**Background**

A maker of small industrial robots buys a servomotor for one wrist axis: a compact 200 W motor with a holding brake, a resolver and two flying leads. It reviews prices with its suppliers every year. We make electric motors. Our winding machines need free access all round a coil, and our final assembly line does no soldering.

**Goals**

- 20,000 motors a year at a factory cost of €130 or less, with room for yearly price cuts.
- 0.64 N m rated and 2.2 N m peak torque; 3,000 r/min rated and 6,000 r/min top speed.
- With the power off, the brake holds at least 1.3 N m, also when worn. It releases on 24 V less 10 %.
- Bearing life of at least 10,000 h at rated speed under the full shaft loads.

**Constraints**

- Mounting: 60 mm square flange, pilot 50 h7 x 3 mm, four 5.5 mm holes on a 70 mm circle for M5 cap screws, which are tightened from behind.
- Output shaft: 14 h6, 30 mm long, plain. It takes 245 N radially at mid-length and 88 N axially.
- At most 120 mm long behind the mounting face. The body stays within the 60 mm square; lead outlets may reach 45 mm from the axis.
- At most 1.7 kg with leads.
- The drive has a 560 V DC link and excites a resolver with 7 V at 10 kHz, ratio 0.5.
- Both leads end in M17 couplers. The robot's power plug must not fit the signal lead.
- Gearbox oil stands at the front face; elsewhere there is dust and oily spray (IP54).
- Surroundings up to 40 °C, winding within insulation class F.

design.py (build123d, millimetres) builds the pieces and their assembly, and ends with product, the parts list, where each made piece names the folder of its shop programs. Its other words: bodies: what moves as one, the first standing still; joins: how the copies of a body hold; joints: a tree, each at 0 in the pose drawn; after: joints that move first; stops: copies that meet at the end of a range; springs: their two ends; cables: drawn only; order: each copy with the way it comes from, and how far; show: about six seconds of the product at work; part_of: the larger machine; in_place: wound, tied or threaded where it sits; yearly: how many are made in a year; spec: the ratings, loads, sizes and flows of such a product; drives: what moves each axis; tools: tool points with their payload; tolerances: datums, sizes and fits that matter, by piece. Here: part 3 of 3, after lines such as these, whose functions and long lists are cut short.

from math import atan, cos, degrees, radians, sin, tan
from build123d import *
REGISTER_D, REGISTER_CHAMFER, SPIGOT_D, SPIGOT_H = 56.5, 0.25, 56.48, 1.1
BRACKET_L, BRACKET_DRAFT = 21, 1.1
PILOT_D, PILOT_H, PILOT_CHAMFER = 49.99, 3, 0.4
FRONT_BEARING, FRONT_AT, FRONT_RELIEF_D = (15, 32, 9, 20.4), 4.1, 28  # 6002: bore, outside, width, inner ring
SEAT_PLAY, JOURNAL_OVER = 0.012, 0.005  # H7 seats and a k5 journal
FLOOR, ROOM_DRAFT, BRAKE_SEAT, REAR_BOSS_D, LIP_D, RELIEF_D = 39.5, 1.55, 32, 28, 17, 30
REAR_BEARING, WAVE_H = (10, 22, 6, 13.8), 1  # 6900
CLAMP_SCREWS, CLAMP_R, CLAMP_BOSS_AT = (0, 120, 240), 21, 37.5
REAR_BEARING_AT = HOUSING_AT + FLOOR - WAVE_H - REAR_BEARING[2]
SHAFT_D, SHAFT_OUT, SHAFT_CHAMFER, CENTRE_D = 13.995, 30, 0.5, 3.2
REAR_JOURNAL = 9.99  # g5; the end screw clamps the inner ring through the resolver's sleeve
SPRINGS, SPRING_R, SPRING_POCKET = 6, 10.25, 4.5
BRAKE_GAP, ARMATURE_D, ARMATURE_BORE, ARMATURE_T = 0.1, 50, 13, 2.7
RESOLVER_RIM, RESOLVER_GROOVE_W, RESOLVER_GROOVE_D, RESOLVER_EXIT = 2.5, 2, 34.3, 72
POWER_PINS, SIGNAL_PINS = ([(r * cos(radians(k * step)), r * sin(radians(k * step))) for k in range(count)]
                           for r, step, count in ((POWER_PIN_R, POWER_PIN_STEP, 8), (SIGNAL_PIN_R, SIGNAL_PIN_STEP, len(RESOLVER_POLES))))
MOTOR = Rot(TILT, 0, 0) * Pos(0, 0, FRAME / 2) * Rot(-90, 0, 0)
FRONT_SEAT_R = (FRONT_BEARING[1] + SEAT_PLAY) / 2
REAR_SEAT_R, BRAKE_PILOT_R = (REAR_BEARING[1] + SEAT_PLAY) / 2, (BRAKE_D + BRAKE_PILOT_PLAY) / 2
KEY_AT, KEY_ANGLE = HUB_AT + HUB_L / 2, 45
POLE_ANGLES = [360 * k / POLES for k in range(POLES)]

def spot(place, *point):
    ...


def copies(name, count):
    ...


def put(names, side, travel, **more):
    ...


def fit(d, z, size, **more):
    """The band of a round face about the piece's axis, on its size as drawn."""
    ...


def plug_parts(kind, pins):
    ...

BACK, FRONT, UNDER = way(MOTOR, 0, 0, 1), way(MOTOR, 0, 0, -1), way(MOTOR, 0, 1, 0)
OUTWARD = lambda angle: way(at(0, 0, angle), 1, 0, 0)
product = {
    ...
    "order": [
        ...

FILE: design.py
        {"group": "rotor", "steps": [
            {"put": ["Shaft-1"]}, put("Balance plate-1", BACK, 85), put("@rotor pack", BACK, 85), put("Balance plate-2", BACK, 60),
            *[put(f"Magnet-{k + 1}", OUTWARD(a), 6) for k, a in enumerate(POLE_ANGLES)], {"put": ["Magnet wrap-1"], "in_place": "wound"},
            put("Key-1", OUTWARD(KEY_ANGLE), 5), put("Brake hub-1", BACK, 55), put("@front bearing", FRONT, 48), put("Circlip-1", FRONT, 36)]},
        {"group": "brake", "steps": [
            {"put": ["Brake body-1"]}, put("Brake pin-1", BACK, 8), put("Brake coil-1", FRONT, 12), put("Brake socket-1", FRONT, 8), put(copies("Brake spring", SPRINGS), FRONT, 12),
            put("Armature-1", FRONT, 8), put(copies("Brake spacer", 3), FRONT, 8), put("Friction disc-1", FRONT, 8), put("Brake plate-1", FRONT, 8), put(copies("Brake plate screw", 3), FRONT, 14)]},
        # The brake is screwed into the open housing, and shuts bearing and wave spring in
        {"group": "housing", "steps": [
            {"put": ["Rear housing-1"]}, put("Wave spring-1", FRONT, 44), put(["Rear bearing outer ring-1", "Rear bearing inner ring-1"], FRONT, 44), put("@brake", FRONT, 42),
            put(copies("Brake screw", 3), BACK, 18)]},
        {"put": ["Front bracket-1"]}, put("Shaft seal-1", BACK, 26), put("@rotor", BACK, 55), put(copies("Retainer screw", 3), BACK, 16), put("@stator", BACK, 90),
        # While the housing goes on, the brake is fed through its window, so that the disc floats on to the hub's lead-in
        put("@housing", BACK, 62),
        put(copies("Spring washer", 4), BACK, 42), put(copies("Tie screw", 4), BACK, 75),
        {"group": "resolver", "steps": [{"put": ["Resolver rotor-1", "Resolver stator-1"]}, put("Resolver socket-1", OUTWARD(RESOLVER_EXIT), 6)]},
        put("Resolver sleeve-1", BACK, 22), put("@resolver", BACK, 18), put("End washer-1", BACK, 5), put("End screw-1", BACK, 10),
        *[put(f"Resolver clamp-{k + 1}", OUTWARD(a), 14) for k, a in enumerate(CLAMP_SCREWS)], put(copies("Clamp screw", 3), BACK, 22),
        # Plugs, lug, ferrule and grommet come on their lead
        put("Earth lug-1", UNDER, 5), put("Lock washer-1", UNDER, 5), put("Earth screw-1", UNDER, 6), put(["Phase plug-1", "Thermistor plug-1", "Brake plug-1"], UNDER, 12),
        put("Power grommet-1", UNDER, 8), put("Power ferrule-1", UNDER, 8), put("Outlet hood-1", UNDER, 14), put(copies("Hood screw", 4), UNDER, 14),
        put("Cover gasket-1", BACK, 20), put("Resolver plug-1", OUTWARD(RESOLVER_EXIT - 90), 6), put("Signal grommet-1", BACK, 20), put("Signal ferrule-1", BACK, 20),
        put("Cover-1", BACK, 22), put(copies("Sealing washer", 3), BACK, 5), put(copies("Cover screw", 3), BACK, 28),
        put(plug_parts("Power", POWER_PINS), [0, 0, 1], 30), put(plug_parts("Signal", SIGNAL_PINS), [0, 0, 1], 30),
    ],
    "show": [{"move": {"brake release": BRAKE_GAP}, "seconds": 0.4}, {"move": {"shaft": 720}, "seconds": 2}, {"move": {"shaft": 450}, "seconds": 1},
             {"move": {"shaft": -360}, "seconds": 2}, {"move": {"brake release": 0}, "seconds": 0.4}],
    # Output end 14 h6, journals 15 k5 and 10 g5, pilot 50 h7, bearing seats 32 H7 and 22 H7, spigots 56.5 g6
    "tolerances": {
        "Shaft": {"features": [fit(SHAFT_D, -SHAFT_OUT / 2, [-0.006, 0.005]), fit(FRONT_BEARING[0] + JOURNAL_OVER, FRONT_AT + FRONT_BEARING[2] / 2, "js5"),
                               fit(REAR_JOURNAL, REAR_BEARING_AT + REAR_BEARING[2] / 2, [-0.001, 0.005])]},
        "Front bracket": {"features": [fit(PILOT_D, -PILOT_H / 2, [-0.015, 0.01], position=0.04), fit(2 * FRONT_SEAT_R, FRONT_AT + FRONT_BEARING[2] / 2, [-SEAT_PLAY, 0.013]),
                                       fit(SPIGOT_D, BRACKET_L + SPIGOT_H / 2, "js6")]},
        "Rear housing": {"features": [fit(2 * REAR_SEAT_R, (BRAKE_SEAT + FLOOR) / 2, [-SEAT_PLAY, 0.009]), fit(SPIGOT_D, -SPIGOT_H / 2, "js6")]},
    },
    "part_of": "industrial robot",
    "spec": {"grams": 1500, "volts": 400, "watts": 200, "mates": [["Front bracket-1", "PCD 70"]],
             "loads": [{"on": "Shaft-1", "newtons": 245, "way": UNDER, "at": spot(MOTOR, 0, 0, -SHAFT_OUT / 2)},
                       {"on": "Shaft-1", "newtons": 88, "way": BACK, "at": spot(MOTOR, 0, 0, -SHAFT_OUT)}, {"joint": "shaft", "newton_metres": 2.2}]},
}
